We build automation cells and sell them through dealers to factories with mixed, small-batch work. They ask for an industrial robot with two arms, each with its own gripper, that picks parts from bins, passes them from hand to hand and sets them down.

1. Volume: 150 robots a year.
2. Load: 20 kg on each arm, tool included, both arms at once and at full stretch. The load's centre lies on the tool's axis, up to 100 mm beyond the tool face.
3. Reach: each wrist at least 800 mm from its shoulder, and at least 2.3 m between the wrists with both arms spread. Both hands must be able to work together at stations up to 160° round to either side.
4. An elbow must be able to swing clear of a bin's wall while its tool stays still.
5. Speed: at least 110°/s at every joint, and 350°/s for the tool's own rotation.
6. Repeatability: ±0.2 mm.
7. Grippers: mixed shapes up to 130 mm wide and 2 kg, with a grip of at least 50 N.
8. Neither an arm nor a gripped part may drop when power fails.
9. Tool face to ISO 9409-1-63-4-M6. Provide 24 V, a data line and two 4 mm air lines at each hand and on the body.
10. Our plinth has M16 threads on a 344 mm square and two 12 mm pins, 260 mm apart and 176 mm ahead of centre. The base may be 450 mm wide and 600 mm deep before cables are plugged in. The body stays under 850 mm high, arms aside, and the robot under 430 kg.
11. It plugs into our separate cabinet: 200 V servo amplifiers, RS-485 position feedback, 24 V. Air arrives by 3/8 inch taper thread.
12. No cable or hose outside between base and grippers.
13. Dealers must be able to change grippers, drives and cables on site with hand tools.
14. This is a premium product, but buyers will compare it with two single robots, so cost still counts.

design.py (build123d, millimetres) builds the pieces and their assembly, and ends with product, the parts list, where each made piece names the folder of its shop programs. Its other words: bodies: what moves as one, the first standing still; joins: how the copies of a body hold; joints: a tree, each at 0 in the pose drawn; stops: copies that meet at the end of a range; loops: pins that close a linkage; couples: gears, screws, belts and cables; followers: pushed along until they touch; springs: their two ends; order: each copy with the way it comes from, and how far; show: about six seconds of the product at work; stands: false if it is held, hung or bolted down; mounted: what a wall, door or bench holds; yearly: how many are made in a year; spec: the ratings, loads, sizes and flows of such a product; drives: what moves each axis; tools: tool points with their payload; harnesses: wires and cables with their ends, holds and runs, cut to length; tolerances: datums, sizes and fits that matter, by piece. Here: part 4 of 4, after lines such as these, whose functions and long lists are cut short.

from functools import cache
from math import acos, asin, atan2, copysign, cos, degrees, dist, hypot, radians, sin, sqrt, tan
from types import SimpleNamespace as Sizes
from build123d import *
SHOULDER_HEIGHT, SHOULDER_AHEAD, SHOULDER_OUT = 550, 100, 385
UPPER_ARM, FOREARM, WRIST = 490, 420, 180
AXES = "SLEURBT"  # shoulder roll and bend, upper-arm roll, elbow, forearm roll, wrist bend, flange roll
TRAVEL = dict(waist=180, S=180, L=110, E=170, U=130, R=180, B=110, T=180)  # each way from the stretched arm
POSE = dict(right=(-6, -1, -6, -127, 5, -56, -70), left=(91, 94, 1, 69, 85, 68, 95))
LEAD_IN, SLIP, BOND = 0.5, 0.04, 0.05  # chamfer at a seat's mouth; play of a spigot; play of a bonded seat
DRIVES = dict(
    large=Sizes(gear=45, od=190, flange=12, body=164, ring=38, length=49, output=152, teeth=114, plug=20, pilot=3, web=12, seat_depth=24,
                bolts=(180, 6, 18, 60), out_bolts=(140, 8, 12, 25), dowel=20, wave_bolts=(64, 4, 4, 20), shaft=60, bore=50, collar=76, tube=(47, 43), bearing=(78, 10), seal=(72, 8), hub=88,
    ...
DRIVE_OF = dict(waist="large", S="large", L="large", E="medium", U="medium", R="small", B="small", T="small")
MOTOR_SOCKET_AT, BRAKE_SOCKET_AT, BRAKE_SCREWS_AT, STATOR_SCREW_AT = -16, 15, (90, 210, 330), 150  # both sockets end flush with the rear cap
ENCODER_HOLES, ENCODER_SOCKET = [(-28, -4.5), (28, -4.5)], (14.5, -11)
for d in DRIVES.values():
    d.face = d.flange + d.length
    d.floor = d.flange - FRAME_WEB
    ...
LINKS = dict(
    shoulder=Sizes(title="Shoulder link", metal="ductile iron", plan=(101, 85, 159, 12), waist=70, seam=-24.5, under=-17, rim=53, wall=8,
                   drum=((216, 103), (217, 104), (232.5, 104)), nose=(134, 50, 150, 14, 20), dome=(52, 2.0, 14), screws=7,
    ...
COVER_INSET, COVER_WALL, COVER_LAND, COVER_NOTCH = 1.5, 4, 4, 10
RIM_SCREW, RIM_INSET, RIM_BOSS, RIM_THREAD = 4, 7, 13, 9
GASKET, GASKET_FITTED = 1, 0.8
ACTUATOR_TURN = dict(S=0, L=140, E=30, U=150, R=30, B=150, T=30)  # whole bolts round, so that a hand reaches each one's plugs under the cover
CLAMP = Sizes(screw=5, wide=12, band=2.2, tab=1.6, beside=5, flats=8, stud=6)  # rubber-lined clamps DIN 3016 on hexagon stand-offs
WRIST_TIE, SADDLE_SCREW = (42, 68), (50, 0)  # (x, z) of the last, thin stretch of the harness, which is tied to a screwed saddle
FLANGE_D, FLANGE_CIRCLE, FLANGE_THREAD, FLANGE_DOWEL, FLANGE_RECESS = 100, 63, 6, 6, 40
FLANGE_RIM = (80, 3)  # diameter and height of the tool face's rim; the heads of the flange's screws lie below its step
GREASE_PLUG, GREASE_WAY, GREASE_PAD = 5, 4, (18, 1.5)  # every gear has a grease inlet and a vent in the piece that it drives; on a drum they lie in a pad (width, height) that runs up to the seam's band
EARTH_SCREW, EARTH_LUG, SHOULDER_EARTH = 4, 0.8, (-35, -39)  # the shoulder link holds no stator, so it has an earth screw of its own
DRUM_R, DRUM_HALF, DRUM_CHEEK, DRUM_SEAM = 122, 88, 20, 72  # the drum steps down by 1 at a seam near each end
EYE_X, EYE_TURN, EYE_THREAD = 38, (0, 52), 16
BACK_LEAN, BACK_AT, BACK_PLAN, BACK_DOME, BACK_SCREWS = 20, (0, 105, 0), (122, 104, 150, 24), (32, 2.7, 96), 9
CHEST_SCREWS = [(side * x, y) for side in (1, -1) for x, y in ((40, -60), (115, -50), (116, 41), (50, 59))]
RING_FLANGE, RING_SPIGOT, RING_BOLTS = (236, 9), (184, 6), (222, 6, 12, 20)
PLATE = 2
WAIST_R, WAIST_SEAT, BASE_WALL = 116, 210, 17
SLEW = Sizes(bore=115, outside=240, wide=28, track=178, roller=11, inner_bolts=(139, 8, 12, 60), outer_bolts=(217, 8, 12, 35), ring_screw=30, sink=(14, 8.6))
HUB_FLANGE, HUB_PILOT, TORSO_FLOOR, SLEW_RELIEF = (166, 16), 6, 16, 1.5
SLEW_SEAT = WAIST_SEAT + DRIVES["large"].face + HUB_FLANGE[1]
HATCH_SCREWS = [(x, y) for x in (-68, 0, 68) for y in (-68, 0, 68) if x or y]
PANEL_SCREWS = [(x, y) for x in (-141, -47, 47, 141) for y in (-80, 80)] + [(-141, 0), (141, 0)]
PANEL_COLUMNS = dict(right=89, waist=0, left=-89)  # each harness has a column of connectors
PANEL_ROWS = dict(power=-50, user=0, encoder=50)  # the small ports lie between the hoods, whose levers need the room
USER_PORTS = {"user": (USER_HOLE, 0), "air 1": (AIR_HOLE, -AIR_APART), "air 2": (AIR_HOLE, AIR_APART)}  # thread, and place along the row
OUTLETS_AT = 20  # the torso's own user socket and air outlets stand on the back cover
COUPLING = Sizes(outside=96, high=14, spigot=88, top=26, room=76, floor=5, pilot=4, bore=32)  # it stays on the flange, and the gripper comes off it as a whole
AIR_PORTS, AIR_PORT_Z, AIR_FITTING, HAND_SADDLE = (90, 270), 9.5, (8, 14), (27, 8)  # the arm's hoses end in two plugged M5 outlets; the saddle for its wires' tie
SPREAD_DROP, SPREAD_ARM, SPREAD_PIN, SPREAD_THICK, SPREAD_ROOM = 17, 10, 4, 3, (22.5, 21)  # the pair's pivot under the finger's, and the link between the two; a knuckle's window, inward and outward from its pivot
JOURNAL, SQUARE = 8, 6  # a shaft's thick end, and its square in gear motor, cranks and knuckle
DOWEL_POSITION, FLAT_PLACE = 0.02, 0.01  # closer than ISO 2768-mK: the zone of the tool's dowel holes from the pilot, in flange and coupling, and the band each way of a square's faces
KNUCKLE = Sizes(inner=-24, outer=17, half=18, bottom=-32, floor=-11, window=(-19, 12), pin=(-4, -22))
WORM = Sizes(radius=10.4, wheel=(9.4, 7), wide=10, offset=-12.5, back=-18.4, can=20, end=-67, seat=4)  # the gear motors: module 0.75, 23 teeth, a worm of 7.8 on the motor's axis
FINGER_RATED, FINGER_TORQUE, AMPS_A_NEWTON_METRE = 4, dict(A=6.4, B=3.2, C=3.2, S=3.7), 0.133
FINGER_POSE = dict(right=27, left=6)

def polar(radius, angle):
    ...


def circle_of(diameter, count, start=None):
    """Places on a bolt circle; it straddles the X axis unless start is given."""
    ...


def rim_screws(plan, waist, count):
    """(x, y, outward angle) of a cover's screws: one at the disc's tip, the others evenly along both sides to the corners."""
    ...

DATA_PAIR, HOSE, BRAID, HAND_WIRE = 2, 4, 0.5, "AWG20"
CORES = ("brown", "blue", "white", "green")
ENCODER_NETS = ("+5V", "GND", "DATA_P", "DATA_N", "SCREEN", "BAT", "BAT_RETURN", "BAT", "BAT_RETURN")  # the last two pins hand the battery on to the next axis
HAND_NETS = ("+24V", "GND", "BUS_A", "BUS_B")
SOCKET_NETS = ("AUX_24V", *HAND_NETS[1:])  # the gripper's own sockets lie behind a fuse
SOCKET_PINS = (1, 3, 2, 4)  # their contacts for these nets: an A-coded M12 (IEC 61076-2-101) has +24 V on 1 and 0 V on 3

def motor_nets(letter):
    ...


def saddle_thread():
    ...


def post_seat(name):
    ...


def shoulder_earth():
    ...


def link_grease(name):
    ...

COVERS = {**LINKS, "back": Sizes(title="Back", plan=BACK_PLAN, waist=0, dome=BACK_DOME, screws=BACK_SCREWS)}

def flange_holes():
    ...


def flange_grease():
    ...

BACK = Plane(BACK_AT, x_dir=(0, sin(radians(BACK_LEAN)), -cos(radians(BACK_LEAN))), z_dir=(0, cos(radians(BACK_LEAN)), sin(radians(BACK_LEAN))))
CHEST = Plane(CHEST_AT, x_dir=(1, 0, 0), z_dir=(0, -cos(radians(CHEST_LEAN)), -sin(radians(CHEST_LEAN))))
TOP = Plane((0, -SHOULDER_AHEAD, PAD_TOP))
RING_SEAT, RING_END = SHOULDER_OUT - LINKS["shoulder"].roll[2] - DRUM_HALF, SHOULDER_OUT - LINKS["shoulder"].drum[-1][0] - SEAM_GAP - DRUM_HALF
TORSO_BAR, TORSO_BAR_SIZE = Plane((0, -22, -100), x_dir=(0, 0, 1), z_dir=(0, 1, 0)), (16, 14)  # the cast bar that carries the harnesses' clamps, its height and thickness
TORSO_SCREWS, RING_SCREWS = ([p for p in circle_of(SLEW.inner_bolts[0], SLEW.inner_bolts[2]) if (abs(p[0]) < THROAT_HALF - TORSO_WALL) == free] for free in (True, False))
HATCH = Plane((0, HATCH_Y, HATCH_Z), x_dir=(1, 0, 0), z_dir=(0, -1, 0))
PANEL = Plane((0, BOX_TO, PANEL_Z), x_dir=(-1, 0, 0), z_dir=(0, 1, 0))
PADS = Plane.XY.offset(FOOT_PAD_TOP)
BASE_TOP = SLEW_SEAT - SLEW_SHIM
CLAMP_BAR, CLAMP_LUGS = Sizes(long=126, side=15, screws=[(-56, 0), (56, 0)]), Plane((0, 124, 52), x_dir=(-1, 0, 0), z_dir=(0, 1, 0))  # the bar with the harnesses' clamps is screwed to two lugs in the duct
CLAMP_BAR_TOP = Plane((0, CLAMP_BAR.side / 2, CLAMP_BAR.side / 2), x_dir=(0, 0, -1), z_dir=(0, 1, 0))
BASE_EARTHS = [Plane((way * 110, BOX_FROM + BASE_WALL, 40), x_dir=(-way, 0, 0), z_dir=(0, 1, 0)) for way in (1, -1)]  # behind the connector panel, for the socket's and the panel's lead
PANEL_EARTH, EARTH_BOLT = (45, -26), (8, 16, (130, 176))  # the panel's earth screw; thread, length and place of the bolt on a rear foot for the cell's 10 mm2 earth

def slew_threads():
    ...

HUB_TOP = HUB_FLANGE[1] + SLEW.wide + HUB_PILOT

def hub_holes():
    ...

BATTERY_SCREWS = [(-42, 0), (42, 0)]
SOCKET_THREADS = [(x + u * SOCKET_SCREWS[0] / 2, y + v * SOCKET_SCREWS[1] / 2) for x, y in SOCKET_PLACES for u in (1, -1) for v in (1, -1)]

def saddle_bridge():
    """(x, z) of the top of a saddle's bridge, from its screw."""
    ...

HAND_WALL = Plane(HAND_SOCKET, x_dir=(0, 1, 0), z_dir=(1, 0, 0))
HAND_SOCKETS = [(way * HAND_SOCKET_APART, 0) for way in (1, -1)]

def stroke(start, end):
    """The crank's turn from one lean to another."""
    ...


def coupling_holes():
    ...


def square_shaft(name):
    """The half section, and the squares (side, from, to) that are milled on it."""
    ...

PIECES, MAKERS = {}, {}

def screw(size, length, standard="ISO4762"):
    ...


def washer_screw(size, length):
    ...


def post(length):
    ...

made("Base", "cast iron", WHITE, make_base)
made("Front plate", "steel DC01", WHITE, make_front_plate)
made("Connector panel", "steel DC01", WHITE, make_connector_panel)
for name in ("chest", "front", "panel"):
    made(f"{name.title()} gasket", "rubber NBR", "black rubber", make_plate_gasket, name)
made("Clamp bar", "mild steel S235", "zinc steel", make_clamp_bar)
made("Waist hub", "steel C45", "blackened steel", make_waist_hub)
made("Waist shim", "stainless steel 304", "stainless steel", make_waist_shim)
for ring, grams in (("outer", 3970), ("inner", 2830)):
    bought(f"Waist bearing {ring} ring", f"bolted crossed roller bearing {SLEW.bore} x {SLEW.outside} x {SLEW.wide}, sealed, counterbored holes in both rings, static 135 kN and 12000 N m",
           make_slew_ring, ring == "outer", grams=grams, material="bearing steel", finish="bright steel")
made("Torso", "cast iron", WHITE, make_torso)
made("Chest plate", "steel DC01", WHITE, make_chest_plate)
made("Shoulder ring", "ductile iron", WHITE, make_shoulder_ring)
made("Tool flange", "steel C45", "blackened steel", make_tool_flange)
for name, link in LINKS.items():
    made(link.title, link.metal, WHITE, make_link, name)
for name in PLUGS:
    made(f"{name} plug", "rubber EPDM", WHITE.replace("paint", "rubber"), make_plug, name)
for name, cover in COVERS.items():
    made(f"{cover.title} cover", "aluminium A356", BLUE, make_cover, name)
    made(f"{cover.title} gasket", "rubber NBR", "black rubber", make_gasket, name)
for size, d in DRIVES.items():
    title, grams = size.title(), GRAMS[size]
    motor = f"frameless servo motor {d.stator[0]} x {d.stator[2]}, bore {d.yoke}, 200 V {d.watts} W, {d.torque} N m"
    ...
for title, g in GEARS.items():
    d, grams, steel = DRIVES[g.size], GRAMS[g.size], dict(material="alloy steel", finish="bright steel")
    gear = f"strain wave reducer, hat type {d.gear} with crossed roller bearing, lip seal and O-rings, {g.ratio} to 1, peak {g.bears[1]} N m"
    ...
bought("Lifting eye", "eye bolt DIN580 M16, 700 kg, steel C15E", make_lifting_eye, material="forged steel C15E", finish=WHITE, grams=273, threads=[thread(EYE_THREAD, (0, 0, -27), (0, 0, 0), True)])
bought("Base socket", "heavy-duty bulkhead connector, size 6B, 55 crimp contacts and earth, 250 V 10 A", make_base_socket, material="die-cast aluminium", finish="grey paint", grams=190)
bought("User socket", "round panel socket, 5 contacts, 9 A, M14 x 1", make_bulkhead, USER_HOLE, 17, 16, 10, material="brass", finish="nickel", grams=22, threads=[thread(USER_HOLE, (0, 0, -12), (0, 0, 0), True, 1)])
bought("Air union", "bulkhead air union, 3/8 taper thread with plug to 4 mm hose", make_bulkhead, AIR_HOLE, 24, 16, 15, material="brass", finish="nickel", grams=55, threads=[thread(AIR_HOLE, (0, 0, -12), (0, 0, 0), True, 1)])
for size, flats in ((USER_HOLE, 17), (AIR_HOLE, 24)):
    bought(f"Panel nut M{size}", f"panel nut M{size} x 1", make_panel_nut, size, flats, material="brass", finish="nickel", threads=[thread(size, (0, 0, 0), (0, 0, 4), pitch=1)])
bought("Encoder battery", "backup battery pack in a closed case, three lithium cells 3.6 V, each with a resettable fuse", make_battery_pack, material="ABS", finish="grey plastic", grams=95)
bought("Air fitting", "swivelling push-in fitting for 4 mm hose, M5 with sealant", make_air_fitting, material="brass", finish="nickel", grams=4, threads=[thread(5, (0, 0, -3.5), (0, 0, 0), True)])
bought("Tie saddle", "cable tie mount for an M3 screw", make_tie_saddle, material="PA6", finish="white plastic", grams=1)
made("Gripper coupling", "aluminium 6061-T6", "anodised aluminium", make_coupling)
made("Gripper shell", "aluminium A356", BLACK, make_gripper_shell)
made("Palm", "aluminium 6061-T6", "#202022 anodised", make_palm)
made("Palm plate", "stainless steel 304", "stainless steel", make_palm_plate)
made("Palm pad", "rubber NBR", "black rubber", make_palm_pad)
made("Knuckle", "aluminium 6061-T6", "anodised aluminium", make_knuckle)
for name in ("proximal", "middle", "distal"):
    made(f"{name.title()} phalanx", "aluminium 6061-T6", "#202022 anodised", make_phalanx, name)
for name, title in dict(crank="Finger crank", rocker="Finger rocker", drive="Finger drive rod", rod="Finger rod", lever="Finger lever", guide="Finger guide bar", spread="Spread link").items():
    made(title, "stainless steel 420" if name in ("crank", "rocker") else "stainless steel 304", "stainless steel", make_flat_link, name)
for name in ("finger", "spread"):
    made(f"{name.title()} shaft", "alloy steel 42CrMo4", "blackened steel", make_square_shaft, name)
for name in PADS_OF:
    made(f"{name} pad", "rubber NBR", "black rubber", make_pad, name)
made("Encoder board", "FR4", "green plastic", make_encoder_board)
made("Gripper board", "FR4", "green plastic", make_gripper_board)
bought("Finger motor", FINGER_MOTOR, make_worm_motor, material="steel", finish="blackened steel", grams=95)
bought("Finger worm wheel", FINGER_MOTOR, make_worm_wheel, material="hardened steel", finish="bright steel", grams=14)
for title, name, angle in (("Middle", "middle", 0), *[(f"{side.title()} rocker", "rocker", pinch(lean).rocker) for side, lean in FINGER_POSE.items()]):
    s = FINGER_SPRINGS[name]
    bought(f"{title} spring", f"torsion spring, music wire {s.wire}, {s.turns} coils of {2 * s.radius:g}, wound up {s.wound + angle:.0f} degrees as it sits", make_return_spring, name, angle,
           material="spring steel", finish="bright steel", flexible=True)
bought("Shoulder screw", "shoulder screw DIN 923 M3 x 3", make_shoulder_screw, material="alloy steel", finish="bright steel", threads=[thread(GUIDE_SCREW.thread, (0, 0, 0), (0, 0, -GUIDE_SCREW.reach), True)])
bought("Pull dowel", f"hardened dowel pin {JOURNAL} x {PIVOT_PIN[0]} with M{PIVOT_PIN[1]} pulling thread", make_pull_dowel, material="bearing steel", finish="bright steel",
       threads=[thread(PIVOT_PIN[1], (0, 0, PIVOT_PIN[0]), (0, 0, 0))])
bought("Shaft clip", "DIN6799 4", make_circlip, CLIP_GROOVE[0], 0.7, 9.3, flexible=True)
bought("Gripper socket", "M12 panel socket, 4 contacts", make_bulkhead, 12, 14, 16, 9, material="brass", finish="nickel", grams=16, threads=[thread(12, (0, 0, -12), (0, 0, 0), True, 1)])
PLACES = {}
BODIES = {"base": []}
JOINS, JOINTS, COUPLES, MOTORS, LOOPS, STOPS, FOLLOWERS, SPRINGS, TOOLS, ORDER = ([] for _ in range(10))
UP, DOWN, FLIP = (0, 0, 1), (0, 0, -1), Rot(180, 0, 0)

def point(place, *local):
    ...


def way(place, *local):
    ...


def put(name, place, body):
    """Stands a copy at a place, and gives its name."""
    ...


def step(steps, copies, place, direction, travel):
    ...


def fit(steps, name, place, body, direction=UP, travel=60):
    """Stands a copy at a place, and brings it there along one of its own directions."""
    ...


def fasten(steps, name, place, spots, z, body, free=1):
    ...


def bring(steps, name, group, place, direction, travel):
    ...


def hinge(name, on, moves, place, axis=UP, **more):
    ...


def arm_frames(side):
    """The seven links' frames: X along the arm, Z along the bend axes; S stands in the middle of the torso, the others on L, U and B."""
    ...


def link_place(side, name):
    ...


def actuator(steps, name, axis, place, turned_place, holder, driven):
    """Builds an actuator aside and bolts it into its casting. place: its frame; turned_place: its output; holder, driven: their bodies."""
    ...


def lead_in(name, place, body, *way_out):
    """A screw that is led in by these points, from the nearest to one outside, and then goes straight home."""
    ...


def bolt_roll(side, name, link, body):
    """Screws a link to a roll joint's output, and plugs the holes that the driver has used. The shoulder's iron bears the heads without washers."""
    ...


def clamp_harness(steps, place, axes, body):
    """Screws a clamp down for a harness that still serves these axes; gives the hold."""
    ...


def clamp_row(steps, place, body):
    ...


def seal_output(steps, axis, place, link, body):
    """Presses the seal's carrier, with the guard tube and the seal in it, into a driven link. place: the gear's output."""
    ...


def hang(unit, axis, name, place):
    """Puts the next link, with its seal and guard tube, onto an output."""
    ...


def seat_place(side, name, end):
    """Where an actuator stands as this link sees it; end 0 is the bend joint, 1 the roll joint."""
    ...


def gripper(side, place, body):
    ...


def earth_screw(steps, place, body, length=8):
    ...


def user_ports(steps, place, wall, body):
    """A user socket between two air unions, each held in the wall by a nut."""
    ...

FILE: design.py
def arm(side):
    """Builds an arm outward from the torso."""
    frames, names, units, links, holds = arm_frames(side), list(LINKS), {}, {}, {}
    bodies = ["torso", *[f"{side} {link.title.lower()}" for link in LINKS.values()], f"{side} hand"]
    for k, (axis, angle) in enumerate(zip(AXES, POSE[side])):
        seam = frames[k + 1] * Pos((DRUM_HALF + RING_END, 0, LINKS["upper_root"].roll[2], 0, LINKS["fore_root"].roll[2], 0, WRIST - 20)[k], 0, 0)
        hinge(f"{side} {axis}", bodies[k], bodies[k + 1], seam, UP if k % 2 else (1, 0, 0), range=[-TRAVEL[axis] - angle, TRAVEL[axis] - angle])
    outward = Plane((0, 0, 0), x_dir=(0, 0, -1), z_dir=(1, 0, 0)).location
    ring, tool = frames[0] * outward * Pos(0, 0, DRUM_HALF), frames[7] * outward * Pos(0, 0, WRIST) * Rot(0, 0, 180)
    fit(ORDER, "Shoulder ring", ring, "torso", UP, 60)
    fasten(ORDER, screw(RING_BOLTS[1], RING_BOLTS[3]), ring, circle_of(RING_BOLTS[0], RING_BOLTS[2]), RING_FLANGE[1], "torso")
    for k, axis in enumerate(AXES):
        inner = seat_place(side, names[k - 1], 1 - k % 2) if k else ring * Pos(0, 0, RING_SEAT)
        outer = seat_place(side, names[k], 1 - k % 2) if k < 6 else tool * Pos(0, 0, LINKS["wrist"].roll[2] - WRIST)
        clocked, half_pitch = Rot(0, 0, ACTUATOR_TURN[axis]), Rot(0, 0, -180 / DRIVES[DRIVE_OF[axis]].out_bolts[2] * (axis in "SER"))
        if axis == "L":  # this actuator rides in the outer link
            aside = []
            links[names[k]] = fit(aside, LINKS[names[k]].title, link_place(side, names[k]), bodies[k + 1])
            unit = actuator(aside, f"{side} {axis}", axis, outer * clocked, inner, bodies[k + 1], bodies[k])
            seal_output(ORDER, axis, inner, links["shoulder"], bodies[k])
            bring(ORDER, bodies[k + 1], aside, outer, DOWN, 220)
        else:
            unit = actuator(ORDER, f"{side} {axis}", axis, inner * clocked, outer * half_pitch, bodies[k], bodies[k + 1])
            links[(*names, "flange")[k]] = hang(unit, axis, *((LINKS[names[k]].title, link_place(side, names[k])) if k < 6 else ("Tool flange", tool)))
        circle, size, count, length = unit.d.out_bolts
        place, ways = (link_place(side, names[k]), link_grease(names[k])) if k < 6 else (tool, flange_grease())
        if k % 2:
            fasten(ORDER, washer_screw(size, length), unit.turned, circle_of(circle, count), unit.d.face + unit.d.web, unit.driven)
        elif k < 6:
            bolt_roll(side, names[k], links[names[k]], unit.driven)
        for seat, *_ in ways:
            fasten(ORDER, screw(GREASE_PLUG, 8, "ISO10642" if k < 6 else "ISO4026"), place * seat.location, [(0, 0)], 0, bodies[k + 1])
        if k == 0:
            links["earth"] = earth_screw(ORDER, link_place(side, "shoulder") * shoulder_earth().location, bodies[1])
        if k == 5:
            saddle = link_place(side, "wrist") * Pos(*SADDLE_SCREW, LINKS["wrist"].rim + saddle_thread().top)
            links["saddle"] = fit(ORDER, "Tie saddle", saddle, bodies[6], UP, 20)
            fasten(ORDER, screw(3, 8), saddle, [(0, 0)], 3, bodies[6])
        units[axis] = unit
    fasten(ORDER, screw(4, 12), tool, flange_holes()[0].places, -flange_holes()[1].depth, bodies[7])
    for k, name in enumerate(names[:-1], 1):
        seat, length = link_place(side, name) * post_seat(name).location, LINKS[name].post[1]
        fit(ORDER, post(length), seat, bodies[k], UP, 70)
        holds[name] = clamp_harness(ORDER, seat * Pos(0, 0, length), AXES[k - (name == "upper_root"):], bodies[k])
    TOOLS.append(dict(on=links["flange"], at=point(tool, 0, 0, 0), payload_kg=20))
    return Sizes(units=units, links=links, holds=holds, bodies=bodies, hand=gripper(side, tool, bodies[7]))


def close(name, place, body, fitted=None):
    """fitted: the steps of a cover that is made up aside."""
    cover = COVERS[name]
    fit(ORDER, f"{cover.title} gasket", place, body, UP, 60)
    if fitted:
        bring(ORDER, f"{name} cover", fitted, place, UP, 60)
    else:
        fit(ORDER, f"{cover.title} cover", place * ON_GASKET, body, UP, 60)
    fasten(ORDER, screw(RIM_SCREW, 12), place * ON_GASKET, rim_screws(cover.plan, cover.waist, cover.screws), COVER_LAND, body, cover.dome[0])


ON_GASKET = Pos(0, 0, GASKET_FITTED)
FLOOR, TORSO, WAIST = Pos(0, 0, 0), Pos(0, 0, SHOULDER_HEIGHT), Pos(0, 0, WAIST_SEAT) * Rot(0, 0, 90)
fit(ORDER, "Base", FLOOR, "base")
BASE_EARTH_SCREWS = [earth_screw(ORDER, plane.location, "base") for plane in BASE_EARTHS]
fasten(ORDER, washer_screw(*EARTH_BOLT[:2]), PADS.location, [EARTH_BOLT[2]], 0, "base")
hinge("waist", "base", "torso", WAIST, range=[-TRAVEL["waist"], TRAVEL["waist"]])
WAIST_UNIT = actuator(ORDER, "waist", "waist", WAIST, WAIST * Rot(0, 0, 180 / SLEW.inner_bolts[2]), "base", "torso")
HUB, SLEW_PLACE = WAIST_UNIT.turned * Pos(0, 0, WAIST_UNIT.d.face), Pos(0, 0, SLEW_SEAT)
hang(WAIST_UNIT, "waist", "Waist hub", HUB)
fasten(ORDER, screw(8, 20), HUB, hub_holes()[0].places, HUB_FLANGE[1] - SLEW.sink[1], "torso")
fasten(ORDER, screw(GREASE_PLUG, 8), HUB, hub_holes()[-1].places, HUB_TOP, "torso")
fit(ORDER, "Waist shim", Pos(0, 0, BASE_TOP), "base")
step(ORDER, [put("Waist bearing outer ring", SLEW_PLACE, "base"), put("Waist bearing inner ring", SLEW_PLACE, "torso")], FLOOR, UP, 60)
fasten(ORDER, screw(SLEW.outer_bolts[1], SLEW.outer_bolts[3]), SLEW_PLACE, slew_threads().places, SLEW.wide - SLEW.sink[1], "base")
fasten(ORDER, screw(SLEW.inner_bolts[1], SLEW.ring_screw), SLEW_PLACE, RING_SCREWS, SLEW.wide - SLEW.sink[1], "torso")
fit(ORDER, "Torso", TORSO, "torso", UP, 100)
for x, y in TORSO_SCREWS:
    seat = SLEW_PLACE * Pos(x, y, SLEW.wide + TORSO_FLOOR)
    lead_in(washer_screw(*SLEW.inner_bolts[1::2]), seat, "torso", point(seat, 0, 0, SLEW.inner_bolts[3] + 11), point(TORSO, 0, -100, -148), point(TORSO, 0, -280, -170))
rail = []
fit(rail, "Clamp bar", CLAMP_LUGS.location, "base")
BASE_HOLDS, TORSO_HOLDS = clamp_row(rail, CLAMP_LUGS.location * CLAMP_BAR_TOP.location, "base"), clamp_row(ORDER, TORSO * TORSO_BAR.location, "torso")
bring(ORDER, "clamp bar", rail, CLAMP_LUGS.location, UP, 170)
fasten(ORDER, screw(CLAMP.screw, 25), CLAMP_LUGS.location, CLAMP_BAR.screws, CLAMP_BAR.side, "base")
step(ORDER, [put("Lifting eye", TORSO * TOP.location * Pos(x, 0, 0) * Rot(0, 0, turn), "torso") for x, turn in zip((-EYE_X, EYE_X), EYE_TURN)], FLOOR, UP, 30)

PANEL_FACE, SOCKETS, panel, hatch, back = PANEL.offset(GASKET_FITTED + 2 * PLATE).location, {}, [], [], []
fit(panel, "Connector panel", PANEL.location * ON_GASKET, "base")
for column, x in PANEL_COLUMNS.items():
    SOCKETS[column] = {row: fit(panel, "Base socket", PANEL_FACE * Pos(x, PANEL_ROWS[row]), "base", UP, 15) for row in ("power", "encoder")}
    SOCKETS[column].update(user_ports(panel, PANEL_FACE * Pos(x, PANEL_ROWS["user"]), 2 * PLATE, "base"))
fasten(panel, screw(4, 8), PANEL_FACE, SOCKET_THREADS, 4, "base")
PANEL_LUG = PANEL.location * ON_GASKET * Pos(*PANEL_EARTH) * FLIP
PANEL_EARTH_SCREW = earth_screw(panel, PANEL_LUG, "base", 6)
ARMS = {side: arm(side) for side in POSE}
fit(ORDER, "Panel gasket", PANEL.location, "base", UP, 30)
bring(ORDER, "connector panel", panel, PANEL_FACE, UP, 30)
fasten(ORDER, screw(RIM_SCREW, 12), PANEL_FACE, PANEL_SCREWS, 0, "base")
for side, built in ARMS.items():
    for name, body in zip(LINKS, built.bodies[1:]):
        close(name, link_place(side, name) * Pos(0, 0, LINKS[name].rim), body)
OUTLET_FACE = TORSO * BACK.location * ON_GASKET * Pos(OUTLETS_AT, 0, BACK_DOME[0])
fit(back, "Back cover", TORSO * BACK.location * ON_GASKET, "torso")
OUTLETS = user_ports(back, OUTLET_FACE, COVER_WALL, "torso")
close("back", TORSO * BACK.location, "torso", back)
fit(ORDER, "Chest gasket", TORSO * CHEST.location, "torso", UP, 30)
fit(ORDER, "Chest plate", TORSO * CHEST.location * ON_GASKET, "torso", UP, 30)
fasten(ORDER, screw(RIM_SCREW, 10, "ISO7380"), TORSO * CHEST.location * ON_GASKET, CHEST_SCREWS, PLATE, "torso")
BATTERY_PLACE = HATCH.location * ON_GASKET * Rot(0, 180, 0)
fit(hatch, "Front plate", HATCH.location * ON_GASKET, "base")
fit(hatch, "Encoder battery", BATTERY_PLACE, "base", UP, 20)
fasten(hatch, screw(3, 6, "ISO7380"), BATTERY_PLACE, BATTERY_SCREWS, 3, "base")
fit(ORDER, "Front gasket", HATCH.location, "base", UP, 60)
bring(ORDER, "front plate", hatch, HATCH.location, UP, 60)
fasten(ORDER, screw(RIM_SCREW, 12, "ISO7380"), HATCH.location * ON_GASKET, HATCH_SCREWS, 2 * PLATE, "base")


# ================================================================ wiring
# The controller's cabinet is left out. It holds the servo amplifiers with their overload cut-outs, the brake relays, and the stop button and contactor that cut both.
# Rails, all from the cabinet by the base's sockets:
#   motors    200 V three-phase, an amplifier each; 7 A (waist, S, L), 3.5 A (E, U), 1.8 A (R, B, T), peaks of twice that; U, V, W and PE on the power socket
#   earth     a bolt on the base's foot; the power sockets' leading earth contacts go to the base and the shoulder links, a lead bonds the panel, and each stator's PE earths its frame and casting
#   brakes    24 V, a relay each, 0.4 to 0.85 A, 9 A in all; two wires each on the power socket
#   encoders  5 V 0.1 A each from their amplifiers, RS-485; two wires and a screened pair each on the encoder socket, its screen earthed in the cabinet; 3.6 V from the battery behind the front plate
#   grippers  24 V 5 A and RS-485 on the user socket, to a plug in the coupling; behind the board's 5 A fuse four bridges take 2.2 A in a full grip, and its two sockets 0.5 A by a fuse of their own
#   torso     four user wires, 24 V 4 A and a data pair, to the socket on the back cover
#   air       two 4 mm hoses to the back cover's outlets, and two an arm to the outlets in the coupling
# Free lengths between the holds of an arm, from the base to the gripper, and from a hold to an actuator's motor, brake and encoder plugs:
TRUNK = (474, 460, 380, 420, 270, 395, 220, 482)
BRANCHES = dict(waist=(110, 120, 175), L=(160, 185, 150), E=(115, 135, 145), U=(120, 140, 90), R=(140, 150, 155), B=(95, 110, 80), T=(170, 180, 170))
SHOULDER_BRANCHES, SHOULDER_EARTH_LEAD = dict(right=(135, 110, 195), left=(100, 145, 120)), 90
PANEL_LEADS = {"power": 190, "encoder": 210, "user": 210, "air 1": 225, "air 2": 225, "battery": 326, "earth": 185, "bond": 140, "outlet": 245}
HAND_LEADS = dict(A=75, B=75, C=75, S=120, sockets=(72, 55), tie=62, board=90, hose=39)
# Under the wrist's cover a loop gives the tool's lines their length to twist; from it they sweep across the T bore's mouth to its far side, in a wide bend.
WRIST_LOOP = [(62, 18, 68), (42, 41, 68), (0, 44, 68), (-43, 0, 68), (0, -42, 70), (38, -30, 73), (63, -10, 58), (67, 2, 30), (74, 3, 14), (89, 0, 0), (108, 0, -5)]
SERVICE_LOOP = [(66, 18, 57), (56, 46, 44), (68, 46, 28), (73, 28, 42)]  # beside the T actuator: its leads follow it out of the drum far enough for a hand to reach the plugs
PAIR = "2x0.08 screened robot cable, FEP twisted pair"
HARNESSES = []


def harness(name, after):
    HARNESSES.append(dict(name=name, after=after, ends={}, holds={}, runs=[], wires=[], cables=[]))
    return Sizes(**HARNESSES[-1])


def behind(kind, socket, wall, place):
    """A harness's end at the back of a socket or air union."""
    plug, amps = ("push-pull 5", 9) if kind == "user" else ("heavy-duty 55", 10)
    words = dict(on=socket, by="fitting") if "air" in kind else dict(on=wall, drawn=socket, by=plug, amps=amps, fitted_in_place=True, keyed="coding pins")
    return dict(at=point(place, 0, 0, -12), out=way(place, *DOWN), **words)


def lug(bolt, place):
    return dict(on=bolt, by=f"ring M{EARTH_SCREW}", at=point(place, 0, 0, 0), out=way(place, 1, 0, 0), row=way(place, *UP))


def earth(h, bolt, place, size, tie, length, *lead):
    h.ends["earth"] = lug(bolt, place)
    h.runs.append([tie, length, *lead, "earth"])
    h.wires.append(["PE", "power.PE", "earth.1", f"{size} PTFE flex 600 V green-yellow", 0])


def user_lines(h, socket, hoses, stripped=None):
    """stripped: the end where the data pair's jacket and screen stop."""
    pins = list(enumerate(zip(HAND_NETS, CORES), 1))
    h.wires += [[net, f"user.{pin}", f"{socket}.{pin}", f"{HAND_WIRE} PTFE flex {colour}", 4] for pin, (net, colour) in pins[:2]]
    h.cables.append({"kind": PAIR, "d": DATA_PAIR, "from": "user", "to": stripped or socket,
                     "cores": [[net, str(pin), str(pin), colour, 0.1] for pin, (net, colour) in pins[2:]] + [["SCREEN", "5", "5", "screen", 0]]})
    if stripped:
        h.wires += [[net, f"{stripped}.{pin}", f"{socket}.{pin}", f"AWG28 PTFE flex {colour}", 0.1] for pin, (net, colour) in pins[2:]]
    h.cables += [{"kind": "PU hose 4x2.5", "d": HOSE, "from": f"air {k}", "to": end} for k, end in enumerate(hoses, 1)]


def at_base(h, column):
    """Starts a harness at its sockets and its battery cell, and clamps it to the bar in the base."""
    x = PANEL_COLUMNS[column]
    side = -x / PANEL_COLUMNS["right"]
    h.holds.update(base=BASE_HOLDS[column], torso=TORSO_HOLDS[column])
    for row, socket in SOCKETS[column].items():
        shift = USER_PORTS[row][1] if row in USER_PORTS else 0
        h.ends[row] = behind(row, socket, "Connector panel-1", PANEL_FACE * Pos(x + shift, PANEL_ROWS.get(row, PANEL_ROWS["user"])))
        via = [row, PANEL_LEADS[row], point(PANEL_FACE, 0.62 * (x + shift / 2), 0.8 * PANEL_ROWS.get(row, PANEL_ROWS["user"]) - 6, -52), "base"]
        h.runs.append(via if row in USER_PORTS else braided(*via))
    h.ends["battery"] = dict(on="Encoder battery-1", by="JST PH 2", at=point(BATTERY_PLACE, -22 * side, -33, 12), out=way(BATTERY_PLACE, *UP), row=[1, 0, 0])
    h.runs.append(["base", PANEL_LEADS["battery"], [(side or 0.8) * 90, 0, 66], "battery"])


def connect(h, unit, axis, tie, lengths, *lead):
    """Wires an actuator's three plugs; lead: points on the way from the tie."""
    d, k = unit.d, max(AXES.find(axis), 0)
    motor, brake, encoder = plugs = [f"{axis} {part}" for part in ("motor", "brake", "encoder")]
    spots = [polar(d.socket_r, MOTOR_SOCKET_AT), polar(d.socket_r, BRAKE_SOCKET_AT), (ENCODER_SOCKET[0], d.board_y + ENCODER_SOCKET[1])]
    for name, on, by, angle in ((motor, unit.stator, d.socket[0], MOTOR_SOCKET_AT), (brake, unit.brake, "JST PH 2", BRAKE_SOCKET_AT)):
        h.ends[name] = dict(on=on, by=by, at=point(unit.place, *polar(d.socket_r, angle), d.back), out=way(unit.place, *DOWN), row=way(unit.place, *polar(1, angle + 90), 0), keyed="the axis letter on its label")
    h.ends[encoder] = dict(board=unit.board, ref="J1", out=way(unit.place, *DOWN), keyed="the axis letter on its label")
    h.runs += [[tie, length, *lead, point(unit.place, *((38, spot[1], d.back - 10) if axis == "T" else (*spot, d.back - 18))), plug] for plug, spot, length in zip(plugs, spots, lengths)]
    h.wires += [[f"{axis}_{net}", f"power.{6 * k + pin}", f"{motor}.{pin}", f"{d.wire} PTFE flex 600 V {colour}", d.amps * (pin < 4)]
                for pin, (net, colour) in enumerate((("U", "red"), ("V", "white"), ("W", "blue"), ("PE", "green-yellow")), 1)]
    h.wires += [[f"{axis}_BRAKE{pin}", f"power.{6 * k + 4 + pin}", f"{brake}.{pin}", "AWG26 PTFE flex yellow", round(d.brake_watts / 24, 2)] for pin in (1, 2)]
    h.wires += [[ENCODER_NETS[4 + pin], f"{AXES[k - 1]} encoder.{7 + pin}" if k else f"battery.{pin}", f"{encoder}.{5 + pin}", f"AWG28 PTFE flex {colour}"] for pin, colour in ((1, "orange"), (2, "grey"))]
    lines = list(enumerate(zip(ENCODER_NETS, (*CORES, "screen")), 1))
    h.wires += [[net, f"encoder.{5 * k + pin}", f"{encoder}.{pin}", f"AWG26 PTFE flex {colour}", 0.1] for pin, (net, colour) in lines[:2]]
    h.cables.append({"kind": PAIR, "d": DATA_PAIR, "from": "encoder", "to": encoder, "cores": [[net, str(5 * k + pin), str(pin), colour, 0.1] for pin, (net, colour) in lines[2:]]})


def braided(*via):
    return dict(via=list(via), cover="braid")


def bore(unit, x=0, y=0):
    """The two mouths of an actuator's guard tube, the motor's end first."""
    return [point(unit.place, x, y, z) for z in (unit.d.back, unit.d.face + unit.d.web)]


def wire_arm(side):
    """The fitter threads it bore by bore as the arm grows; it is listed once, after the coupling"""
    built, sign = ARMS[side], 1 if side == "left" else -1
    h, units, hand = harness(f"{side.title()} arm", built.hand.bolt), built.units, built.hand
    at_base(h, side)
    h.runs.append(braided("base", TRUNK[0], [sign * 14, 40, 76], *bore(WAIST_UNIT, 0, -sign * 9.5), "torso"))
    connect(h, units["S"], "S", "torso", SHOULDER_BRANCHES[side])
    wrist = link_place(side, "wrist")
    h.holds.update(built.holds, wrist={"tie": built.links["saddle"], "at": point(wrist, WRIST_TIE[0], 0, WRIST_TIE[1]), "along": way(wrist, 1, 0, 0)})
    last, leaving = "torso", [point(TORSO, sign * 13, -62, -28)]
    for k, (name, link) in enumerate(LINKS.items()):
        place, axis = link_place(side, name), AXES[k]
        x, y, z = (place.inverse() * Pos(*h.holds[name]["at"])).position
        arch = [point(place, min(32, x / 2), y / 2, z + 8 * (name == "upper_root"))]
        h.runs.append(braided(last, TRUNK[k + 1], *leaving, *bore(units[axis])[::-1 if axis == "L" else 1], *arch * (k % 2), name))
        for own, role, _ in (link.bend, link.roll):
            if role == "frame":
                connect(h, units[own], own, name, BRANCHES[own], *[point(place, *p) for p in (SERVICE_LOOP if own == "T" else [(x - 25, y - 12, z)] * (own == axis))])
        last, leaving = name, arch * (1 - k % 2)
    earth(h, built.links["earth"], link_place(side, "shoulder") * shoulder_earth().location, DRIVES["large"].wire, "shoulder", SHOULDER_EARTH_LEAD)
    x, z = saddle_bridge()
    h.ends["flange"] = dict(by="strip", at=point(hand.place, 0, 0, -14), along=way(hand.place, *UP), body=built.bodies[7])
    h.holds["hand"] = {"tie": hand.saddle, "at": point(hand.saddle_place, x, 0, z + 1.7), "along": way(hand.saddle_place, 1, 0, 0)}
    h.ends["gripper"] = dict(board=hand.board, ref="J1", out=way(hand.place, *DOWN))
    h.runs.append(braided("wrist", TRUNK[-1], *[point(wrist, *p) for p in WRIST_LOOP], "flange"))
    h.runs.append(["flange", HAND_LEADS["tie"], point(hand.place, 12, -12, 15), "hand", HAND_LEADS["board"], point(hand.place, 8, 26, 20), point(hand.place, -16, 12, 9), "gripper"])
    for k, (fitting, place) in enumerate(hand.outlets, 1):
        h.ends[f"hose {k}"] = dict(on=fitting, by="fitting", at=point(place, 0, 0, AIR_FITTING[1]), out=way(place, *UP))
        h.runs.append(["flange", HAND_LEADS["hose"], f"hose {k}"])
    user_lines(h, "gripper", ("hose 1", "hose 2"), "flange")


def wire_waist():
    h = harness("Waist", "@clamp bar")
    at_base(h, "waist")
    connect(h, WAIST_UNIT, "waist", "base", BRANCHES["waist"])
    earth(h, BASE_EARTH_SCREWS[0], BASE_EARTHS[0].location, "2.5 mm2", "base", PANEL_LEADS["earth"], point(BASE_EARTHS[0].location, 55, 0, 3))
    h.runs.append(braided("base", TRUNK[0] + 10, [0, 30, 64], *bore(WAIST_UNIT, -14), "torso"))
    for name, (_, shift) in USER_PORTS.items():
        h.ends[f"torso {name}"] = behind(name, OUTLETS[name], "Back cover-1", OUTLET_FACE * Pos(shift, 0))
        h.runs.append(["torso", PANEL_LEADS["outlet"], point(OUTLET_FACE, shift, 0, -90), f"torso {name}"])
    user_lines(h, "torso user", ("torso air 1", "torso air 2"))
    h = harness("Panel earth", BASE_EARTH_SCREWS[1])
    h.ends.update(base=lug(BASE_EARTH_SCREWS[1], BASE_EARTHS[1].location), panel=lug(PANEL_EARTH_SCREW, PANEL_LUG * Rot(0, 0, 180)))
    h.runs.append(["base", PANEL_LEADS["bond"], "panel"])
    h.wires.append(["PE", "base.1", "panel.1", "2.5 mm2 flex green-yellow", 0])


def wire_gripper(side):
    hand = ARMS[side].hand
    for k, (letter, (motor, place)) in enumerate(hand.motors.items()):
        h = harness(f"{side.title()} gripper motor {letter}", hand.sockets[0])
        h.ends.update(board=dict(board=hand.board, ref=f"J{k + 3}", out=way(hand.place, *UP), keyed="the finger's letter on its label"),
                      motor=dict(on=motor, by="JST GH 6", at=point(place, WORM.offset, WORM.end, 0), out=way(place, 0, -1, 0), row=way(place, *UP), keyed="the finger's letter on its label"))
        h.runs.append(["board", HAND_LEADS[letter], "motor"])
        h.wires += [[net, f"board.{pin}", f"motor.{pin}", f"AWG28 silicone {colour}", round(min(FINGER_RATED, FINGER_TORQUE[letter]) * AMPS_A_NEWTON_METRE, 2) if pin < 3 else 0.02]
                    for pin, (net, colour) in enumerate(zip(motor_nets(letter), ("red", "black", *CORES)), 1)]
    h = harness(f"{side.title()} gripper sockets", hand.sockets[0])
    h.ends["board"], last, pins = dict(board=hand.board, ref="J2", out=way(hand.place, *UP)), "board", sorted(SOCKET_PINS)
    for k, (socket, spot) in enumerate(zip(hand.sockets[::-1], HAND_SOCKETS[::-1]), 1):
        h.ends[f"socket {k}"] = dict(on=socket, by="solder", at=point(hand.place * HAND_WALL.location, *spot, -12), out=way(hand.place, -1, 0, 0), row=way(hand.place, *UP), pitch=2)
        h.runs.append([last, HAND_LEADS["sockets"][k - 1], f"socket {k}"])
        h.wires += [[net, f"{last}.{pin}", f"socket {k}.{contact}", f"AWG26 PTFE {colour}", 0.5] for net, colour, pin, contact in zip(SOCKET_NETS, CORES, pins, SOCKET_PINS)]
        last, pins = f"socket {k}", SOCKET_PINS


wire_waist()
for side in ARMS:
    wire_arm(side)
    wire_gripper(side)


def to_pose(side, angles, grip):
    """The moves that take an arm to these axis angles and its fingers to this lean."""
    return {**{f"{side} {axis}": angle - drawn for axis, angle, drawn in zip(AXES, angles, POSE[side])}, **{f"{side} finger {letter}": stroke(FINGER_POSE[side], grip) for letter in "ABC"}}


SHOW = [
    {"move": {**to_pose("left", (92, 80, 0, 62, 90, 86, 60), 24), **to_pose("right", (-50, -35, -6, -100, 0, -50, -40), 27)}, "seconds": 0.8},
    {"move": to_pose("left", (96, 80, 4, 62, 88, 82, 60), -8), "seconds": 0.7},
    {"move": {**to_pose("left", (85, 62, -10, 40, 0, 76, 0), -8), **to_pose("right", (-85, -62, 10, -40, 0, -76, 90), 27)}, "seconds": 1.1},
    {"move": {**to_pose("left", (85, 62, -10, 40, 0, 76, 0), 25), **to_pose("right", (-85, -62, 10, -40, 0, -76, 90), -8)}, "seconds": 0.7},
    {"move": {"waist": -40, **to_pose("left", (60, 35, -40, 80, 20, 40, 40), 25), **to_pose("right", (-75, -60, -60, -45, -25, -60, 115), -8)}, "seconds": 1.1},
    {"move": {"waist": 0, **to_pose("left", POSE["left"], FINGER_POSE["left"]), **to_pose("right", POSE["right"], FINGER_POSE["right"])}, "seconds": 1.2},
]


def register(radius, size, dowels, z, *more):
    """A tool face, located by its pilot or recess, its dowels' holes, and more features."""
    seat = [0, radius, -COUPLING.pilot / 2]
    return dict(datums=[[0, FLANGE_CIRCLE / 2, 0], seat], features=[dict(at=seat, size=size), *[dict(at=[*p, z], size="H7", position=DOWEL_POSITION) for p in dowels], *more])


def flats(planes, side):
    """The four faces of a square on each plane's axis."""
    return dict(features=[dict(at=point(plane.location, *p, 0), place=FLAT_PLACE) for plane in planes for p in circle_of(side, 4, 0)])

TOLERANCES = {
    "Tool flange": register(FLANGE_RECESS / 2, "H7", flange_holes()[-1].places, -COUPLING.floor / 2, dict(at=[0, FLANGE_RIM[0] / 2, -FLANGE_RIM[1] / 2], size="h7")),
    "Gripper coupling": register((FLANGE_RECESS - SLIP) / 2, "h7", coupling_holes()[1].places, COUPLING.floor / 2),
    **{f"{name.title()} shaft": flats([Plane.XY.offset((start + stop) / 2) for _, start, stop in square_shaft(name)[1]], SQUARE - SLIP / 2) for name in ("finger", "spread")},
    "Knuckle": flats([Plane(((KNUCKLE.inner + KNUCKLE.window[0]) / 2, -SPREAD_DROP, 0), x_dir=(0, 1, 0), z_dir=(1, 0, 0))], SQUARE),
}


def copies(name):
    maker, sizes = MAKERS[name]
    piece = maker(*sizes)
    return [Part(piece.wrapped.Moved(place.wrapped)) for place in PLACES[name]]


if __name__ == "__main__":
    assembly = Compound(children=[
        *copies("Base"),  # Base
        *copies("Front plate"),  # Front plate
        *copies("Connector panel"),  # Connector panel
        *copies("Chest gasket"),  # Chest gasket
        *copies("Front gasket"),  # Front gasket
        *copies("Panel gasket"),  # Panel gasket
        *copies("Clamp bar"),  # Clamp bar
        *copies("Waist hub"),  # Waist hub
        *copies("Waist shim"),  # Waist shim
        *copies("Waist bearing outer ring"),  # Waist bearing outer ring
        *copies("Waist bearing inner ring"),  # Waist bearing inner ring
        *copies("Torso"),  # Torso
        *copies("Chest plate"),  # Chest plate
        *copies("Shoulder ring"),  # Shoulder ring
        *copies("Tool flange"),  # Tool flange
        *copies("Shoulder link"),  # Shoulder link
        *copies("Upper arm root"),  # Upper arm root
        *copies("Upper arm"),  # Upper arm
        *copies("Forearm root"),  # Forearm root
        *copies("Forearm"),  # Forearm
        *copies("Wrist housing"),  # Wrist housing
        *copies("End wall plug"),  # End wall plug
        *copies("Shoulder nose plug"),  # Shoulder nose plug
        *copies("Upper arm nose plug"),  # Upper arm nose plug
        *copies("Forearm nose plug"),  # Forearm nose plug
        *copies("Flank plug"),  # Flank plug
        *copies("Shoulder link cover"),  # Shoulder link cover
        *copies("Shoulder link gasket"),  # Shoulder link gasket
        *copies("Upper arm root cover"),  # Upper arm root cover
        *copies("Upper arm root gasket"),  # Upper arm root gasket
        *copies("Upper arm cover"),  # Upper arm cover
        *copies("Upper arm gasket"),  # Upper arm gasket
        *copies("Forearm root cover"),  # Forearm root cover
        *copies("Forearm root gasket"),  # Forearm root gasket
        *copies("Forearm cover"),  # Forearm cover
        *copies("Forearm gasket"),  # Forearm gasket
        *copies("Wrist housing cover"),  # Wrist housing cover
        *copies("Wrist housing gasket"),  # Wrist housing gasket
        *copies("Back cover"),  # Back cover
        *copies("Back gasket"),  # Back gasket
        *copies("Large drive frame"),  # Large drive frame
        *copies("Large hollow shaft"),  # Large hollow shaft
        *copies("Large rotor yoke"),  # Large rotor yoke
        *copies("Large encoder disc"),  # Large encoder disc
        *copies("Large seal carrier"),  # Large seal carrier
        *copies("Large dust ring"),  # Large dust ring
        *copies("Large rear cap"),  # Large rear cap
        *copies("Large guard tube"),  # Large guard tube
        *copies("Large stator"),  # Large stator
        *copies("Large rotor"),  # Large rotor
        *copies("Large brake"),  # Large brake
        *copies("Large brake disc"),  # Large brake disc
        *copies("Large code ring"),  # Large code ring
        *copies("Large bearing outer ring"),  # Large bearing outer ring
        *copies("Large bearing inner ring"),  # Large bearing inner ring
        *copies("Large oil seal"),  # Large oil seal
        *copies("Large nose seal"),  # Large nose seal
        *copies("Large key"),  # Large key
        *copies("Large shim"),  # Large shim
        *copies("Large circlip"),  # Large circlip
        *copies("Medium drive frame"),  # Medium drive frame
        *copies("Medium hollow shaft"),  # Medium hollow shaft
        *copies("Medium rotor yoke"),  # Medium rotor yoke
        *copies("Medium encoder disc"),  # Medium encoder disc
        *copies("Medium seal carrier"),  # Medium seal carrier
        *copies("Medium dust ring"),  # Medium dust ring
        *copies("Medium rear cap"),  # Medium rear cap
        *copies("Medium guard tube"),  # Medium guard tube
        *copies("Medium stator"),  # Medium stator
        *copies("Medium rotor"),  # Medium rotor
        *copies("Medium brake"),  # Medium brake
        *copies("Medium brake disc"),  # Medium brake disc
        *copies("Medium code ring"),  # Medium code ring
        *copies("Medium bearing outer ring"),  # Medium bearing outer ring
        *copies("Medium bearing inner ring"),  # Medium bearing inner ring
        *copies("Medium oil seal"),  # Medium oil seal
        *copies("Medium nose seal"),  # Medium nose seal
        *copies("Medium key"),  # Medium key
        *copies("Medium shim"),  # Medium shim
        *copies("Medium circlip"),  # Medium circlip
        *copies("Small drive frame"),  # Small drive frame
        *copies("Small hollow shaft"),  # Small hollow shaft
        *copies("Small rotor yoke"),  # Small rotor yoke
        *copies("Small encoder disc"),  # Small encoder disc
        *copies("Small seal carrier"),  # Small seal carrier
        *copies("Small dust ring"),  # Small dust ring
        *copies("Small rear cap"),  # Small rear cap
        *copies("Small guard tube"),  # Small guard tube
        *copies("Small stator"),  # Small stator
        *copies("Small rotor"),  # Small rotor
        *copies("Small brake"),  # Small brake
        *copies("Small brake disc"),  # Small brake disc
        *copies("Small code ring"),  # Small code ring
        *copies("Small bearing outer ring"),  # Small bearing outer ring
        *copies("Small bearing inner ring"),  # Small bearing inner ring
        *copies("Small oil seal"),  # Small oil seal
        *copies("Small nose seal"),  # Small nose seal
        *copies("Small key"),  # Small key
        *copies("Small shim"),  # Small shim
        *copies("Small circlip"),  # Small circlip
        *copies("Large flexspline"),  # Large flexspline
        *copies("Large output bearing"),  # Large output bearing
        *copies("Large circular spline"),  # Large circular spline
        *copies("Large wave generator"),  # Large wave generator
        *copies("Medium flexspline"),  # Medium flexspline
        *copies("Medium output bearing"),  # Medium output bearing
        *copies("Medium circular spline"),  # Medium circular spline
        *copies("Medium wave generator"),  # Medium wave generator
        *copies("Small flexspline"),  # Small flexspline
        *copies("Small output bearing"),  # Small output bearing
        *copies("Small circular spline"),  # Small circular spline
        *copies("Small wave generator"),  # Small wave generator
        *copies("Fast flexspline"),  # Fast flexspline
        *copies("Fast output bearing"),  # Fast output bearing
        *copies("Fast circular spline"),  # Fast circular spline
        *copies("Fast wave generator"),  # Fast wave generator
        *copies("Lifting eye"),  # Lifting eye
        *copies("Base socket"),  # Base socket
        *copies("User socket"),  # User socket
        *copies("Air union"),  # Air union
        *copies("Panel nut M14"),  # Panel nut M14
        *copies("Panel nut M20"),  # Panel nut M20
        *copies("Encoder battery"),  # Encoder battery
        *copies("Air fitting"),  # Air fitting
        *copies("Tie saddle"),  # Tie saddle
        *copies("Gripper coupling"),  # Gripper coupling
        *copies("Gripper shell"),  # Gripper shell
        *copies("Palm"),  # Palm
        *copies("Palm plate"),  # Palm plate
        *copies("Palm pad"),  # Palm pad
        *copies("Knuckle"),  # Knuckle
        *copies("Proximal phalanx"),  # Proximal phalanx
        *copies("Middle phalanx"),  # Middle phalanx
        *copies("Distal phalanx"),  # Distal phalanx
        *copies("Finger crank"),  # Finger crank
        *copies("Finger rocker"),  # Finger rocker
        *copies("Finger drive rod"),  # Finger drive rod
        *copies("Finger rod"),  # Finger rod
        *copies("Finger lever"),  # Finger lever
        *copies("Finger guide bar"),  # Finger guide bar
        *copies("Spread link"),  # Spread link
        *copies("Finger shaft"),  # Finger shaft
        *copies("Spread shaft"),  # Spread shaft
        *copies("Phalanx pad"),  # Phalanx pad
        *copies("Fingertip pad"),  # Fingertip pad
        *copies("Encoder board"),  # Encoder board
        *copies("Gripper board"),  # Gripper board
        *copies("Finger motor"),  # Finger motor
        *copies("Finger worm wheel"),  # Finger worm wheel
        *copies("Middle spring"),  # Middle spring
        *copies("Right rocker spring"),  # Right rocker spring
        *copies("Left rocker spring"),  # Left rocker spring
        *copies("Shoulder screw"),  # Shoulder screw
        *copies("Pull dowel"),  # Pull dowel
        *copies("Shaft clip"),  # Shaft clip
        *copies("Gripper socket"),  # Gripper socket
        *copies("Cap screw M4x8"),  # Cap screw M4x8
        *copies("Washer screw M8x16"),  # Washer screw M8x16
        *copies("Set screw M3x8"),  # Set screw M3x8
        *copies("Countersunk screw M3x10"),  # Countersunk screw M3x10
        *copies("Cap screw M2x6"),  # Cap screw M2x6
        *copies("Set screw M3x5"),  # Set screw M3x5
        *copies("Button screw M3x6"),  # Button screw M3x6
        *copies("Cap screw M4x20"),  # Cap screw M4x20
        *copies("Cap screw M6x60"),  # Cap screw M6x60
        *copies("Cap screw M8x20"),  # Cap screw M8x20
        *copies("Cap screw M5x8"),  # Cap screw M5x8
        *copies("Cap screw M8x35"),  # Cap screw M8x35
        *copies("Cap screw M8x30"),  # Cap screw M8x30
        *copies("Washer screw M8x60"),  # Washer screw M8x60
        *copies("Harness clamp 15"),  # Harness clamp 15
        *copies("Harness clamp 8"),  # Harness clamp 8
        *copies("Cap screw M5x25"),  # Cap screw M5x25
        *copies("Cap screw M4x6"),  # Cap screw M4x6
        *copies("Cap screw M6x20"),  # Cap screw M6x20
        *copies("Hardened dowel 8x20"),  # Hardened dowel 8x20
        *copies("Cap screw M8x25"),  # Cap screw M8x25
        *copies("Countersunk screw M5x8"),  # Countersunk screw M5x8
        *copies("Washer screw M8x25"),  # Washer screw M8x25
        *copies("Set screw M3x6"),  # Set screw M3x6
        *copies("Cap screw M3x12"),  # Cap screw M3x12
        *copies("Hardened dowel 5x16"),  # Hardened dowel 5x16
        *copies("Cap screw M5x50"),  # Cap screw M5x50
        *copies("Washer screw M5x18"),  # Washer screw M5x18
        *copies("Cap screw M3x8"),  # Cap screw M3x8
        *copies("Hardened dowel 4x12"),  # Hardened dowel 4x12
        *copies("Cap screw M4x40"),  # Cap screw M4x40
        *copies("Washer screw M4x14"),  # Washer screw M4x14
        *copies("Set screw M5x8"),  # Set screw M5x8
        *copies("Cap screw M4x12"),  # Cap screw M4x12
        *copies("Stand-off M5x20"),  # Stand-off M5x20
        *copies("Harness clamp 14"),  # Harness clamp 14
        *copies("Stand-off M5x45"),  # Stand-off M5x45
        *copies("Harness clamp 12"),  # Harness clamp 12
        *copies("Stand-off M5x12"),  # Stand-off M5x12
        *copies("Harness clamp 11"),  # Harness clamp 11
        *copies("Harness clamp 10"),  # Harness clamp 10
        *copies("Cap screw M3x16"),  # Cap screw M3x16
        *copies("Dowel 3x36"),  # Dowel 3x36
        *copies("Spacer 10x6"),  # Spacer 10x6
        *copies("Spacer 9x7"),  # Spacer 9x7
        *copies("Spacer 14x2"),  # Spacer 14x2
        *copies("Hardened dowel 3x30"),  # Hardened dowel 3x30
        *copies("Spacer 13x9"),  # Spacer 13x9
        *copies("Hardened dowel 3x26"),  # Hardened dowel 3x26
        *copies("Hardened dowel 3x18"),  # Hardened dowel 3x18
        *copies("Dowel 3x8"),  # Dowel 3x8
        *copies("Dowel 4x8"),  # Dowel 4x8
        *copies("Button screw M5x8"),  # Button screw M5x8
        *copies("Spacer 5x15"),  # Spacer 5x15
        *copies("Cap screw M3x20"),  # Cap screw M3x20
        *copies("Cap screw M3x6"),  # Cap screw M3x6
        *copies("Cap screw M4x25"),  # Cap screw M4x25
        *copies("Countersunk screw M3x6"),  # Countersunk screw M3x6
        *copies("Dowel 6x10"),  # Dowel 6x10
        *copies("Set screw M5x5"),  # Set screw M5x5
        *copies("Cap screw M6x12"),  # Cap screw M6x12
        *copies("Countersunk screw M5x12"),  # Countersunk screw M5x12
        *copies("Button screw M4x10"),  # Button screw M4x10
        *copies("Button screw M4x12"),  # Button screw M4x12
    ])

product = {
    "name": "Dual-arm industrial robot, 15 axes, 20 kg an arm",
    "yearly": 150,
    "pieces": PIECES,
    "bodies": BODIES,
    "joins": JOINS,
    "joints": JOINTS,
    "stops": STOPS,
    "followers": FOLLOWERS,
    "loops": LOOPS,
    "couples": COUPLES,
    "springs": SPRINGS,
    "drives": MOTORS,
    "tools": TOOLS,
    "harnesses": HARNESSES,
    "tolerances": TOLERANCES,
    "order": ORDER,
    "show": SHOW,
    "stands": False,
    "mounted": ["Base-1"],
    "spec": {"grams": 388700 + 2 * 2300},
}
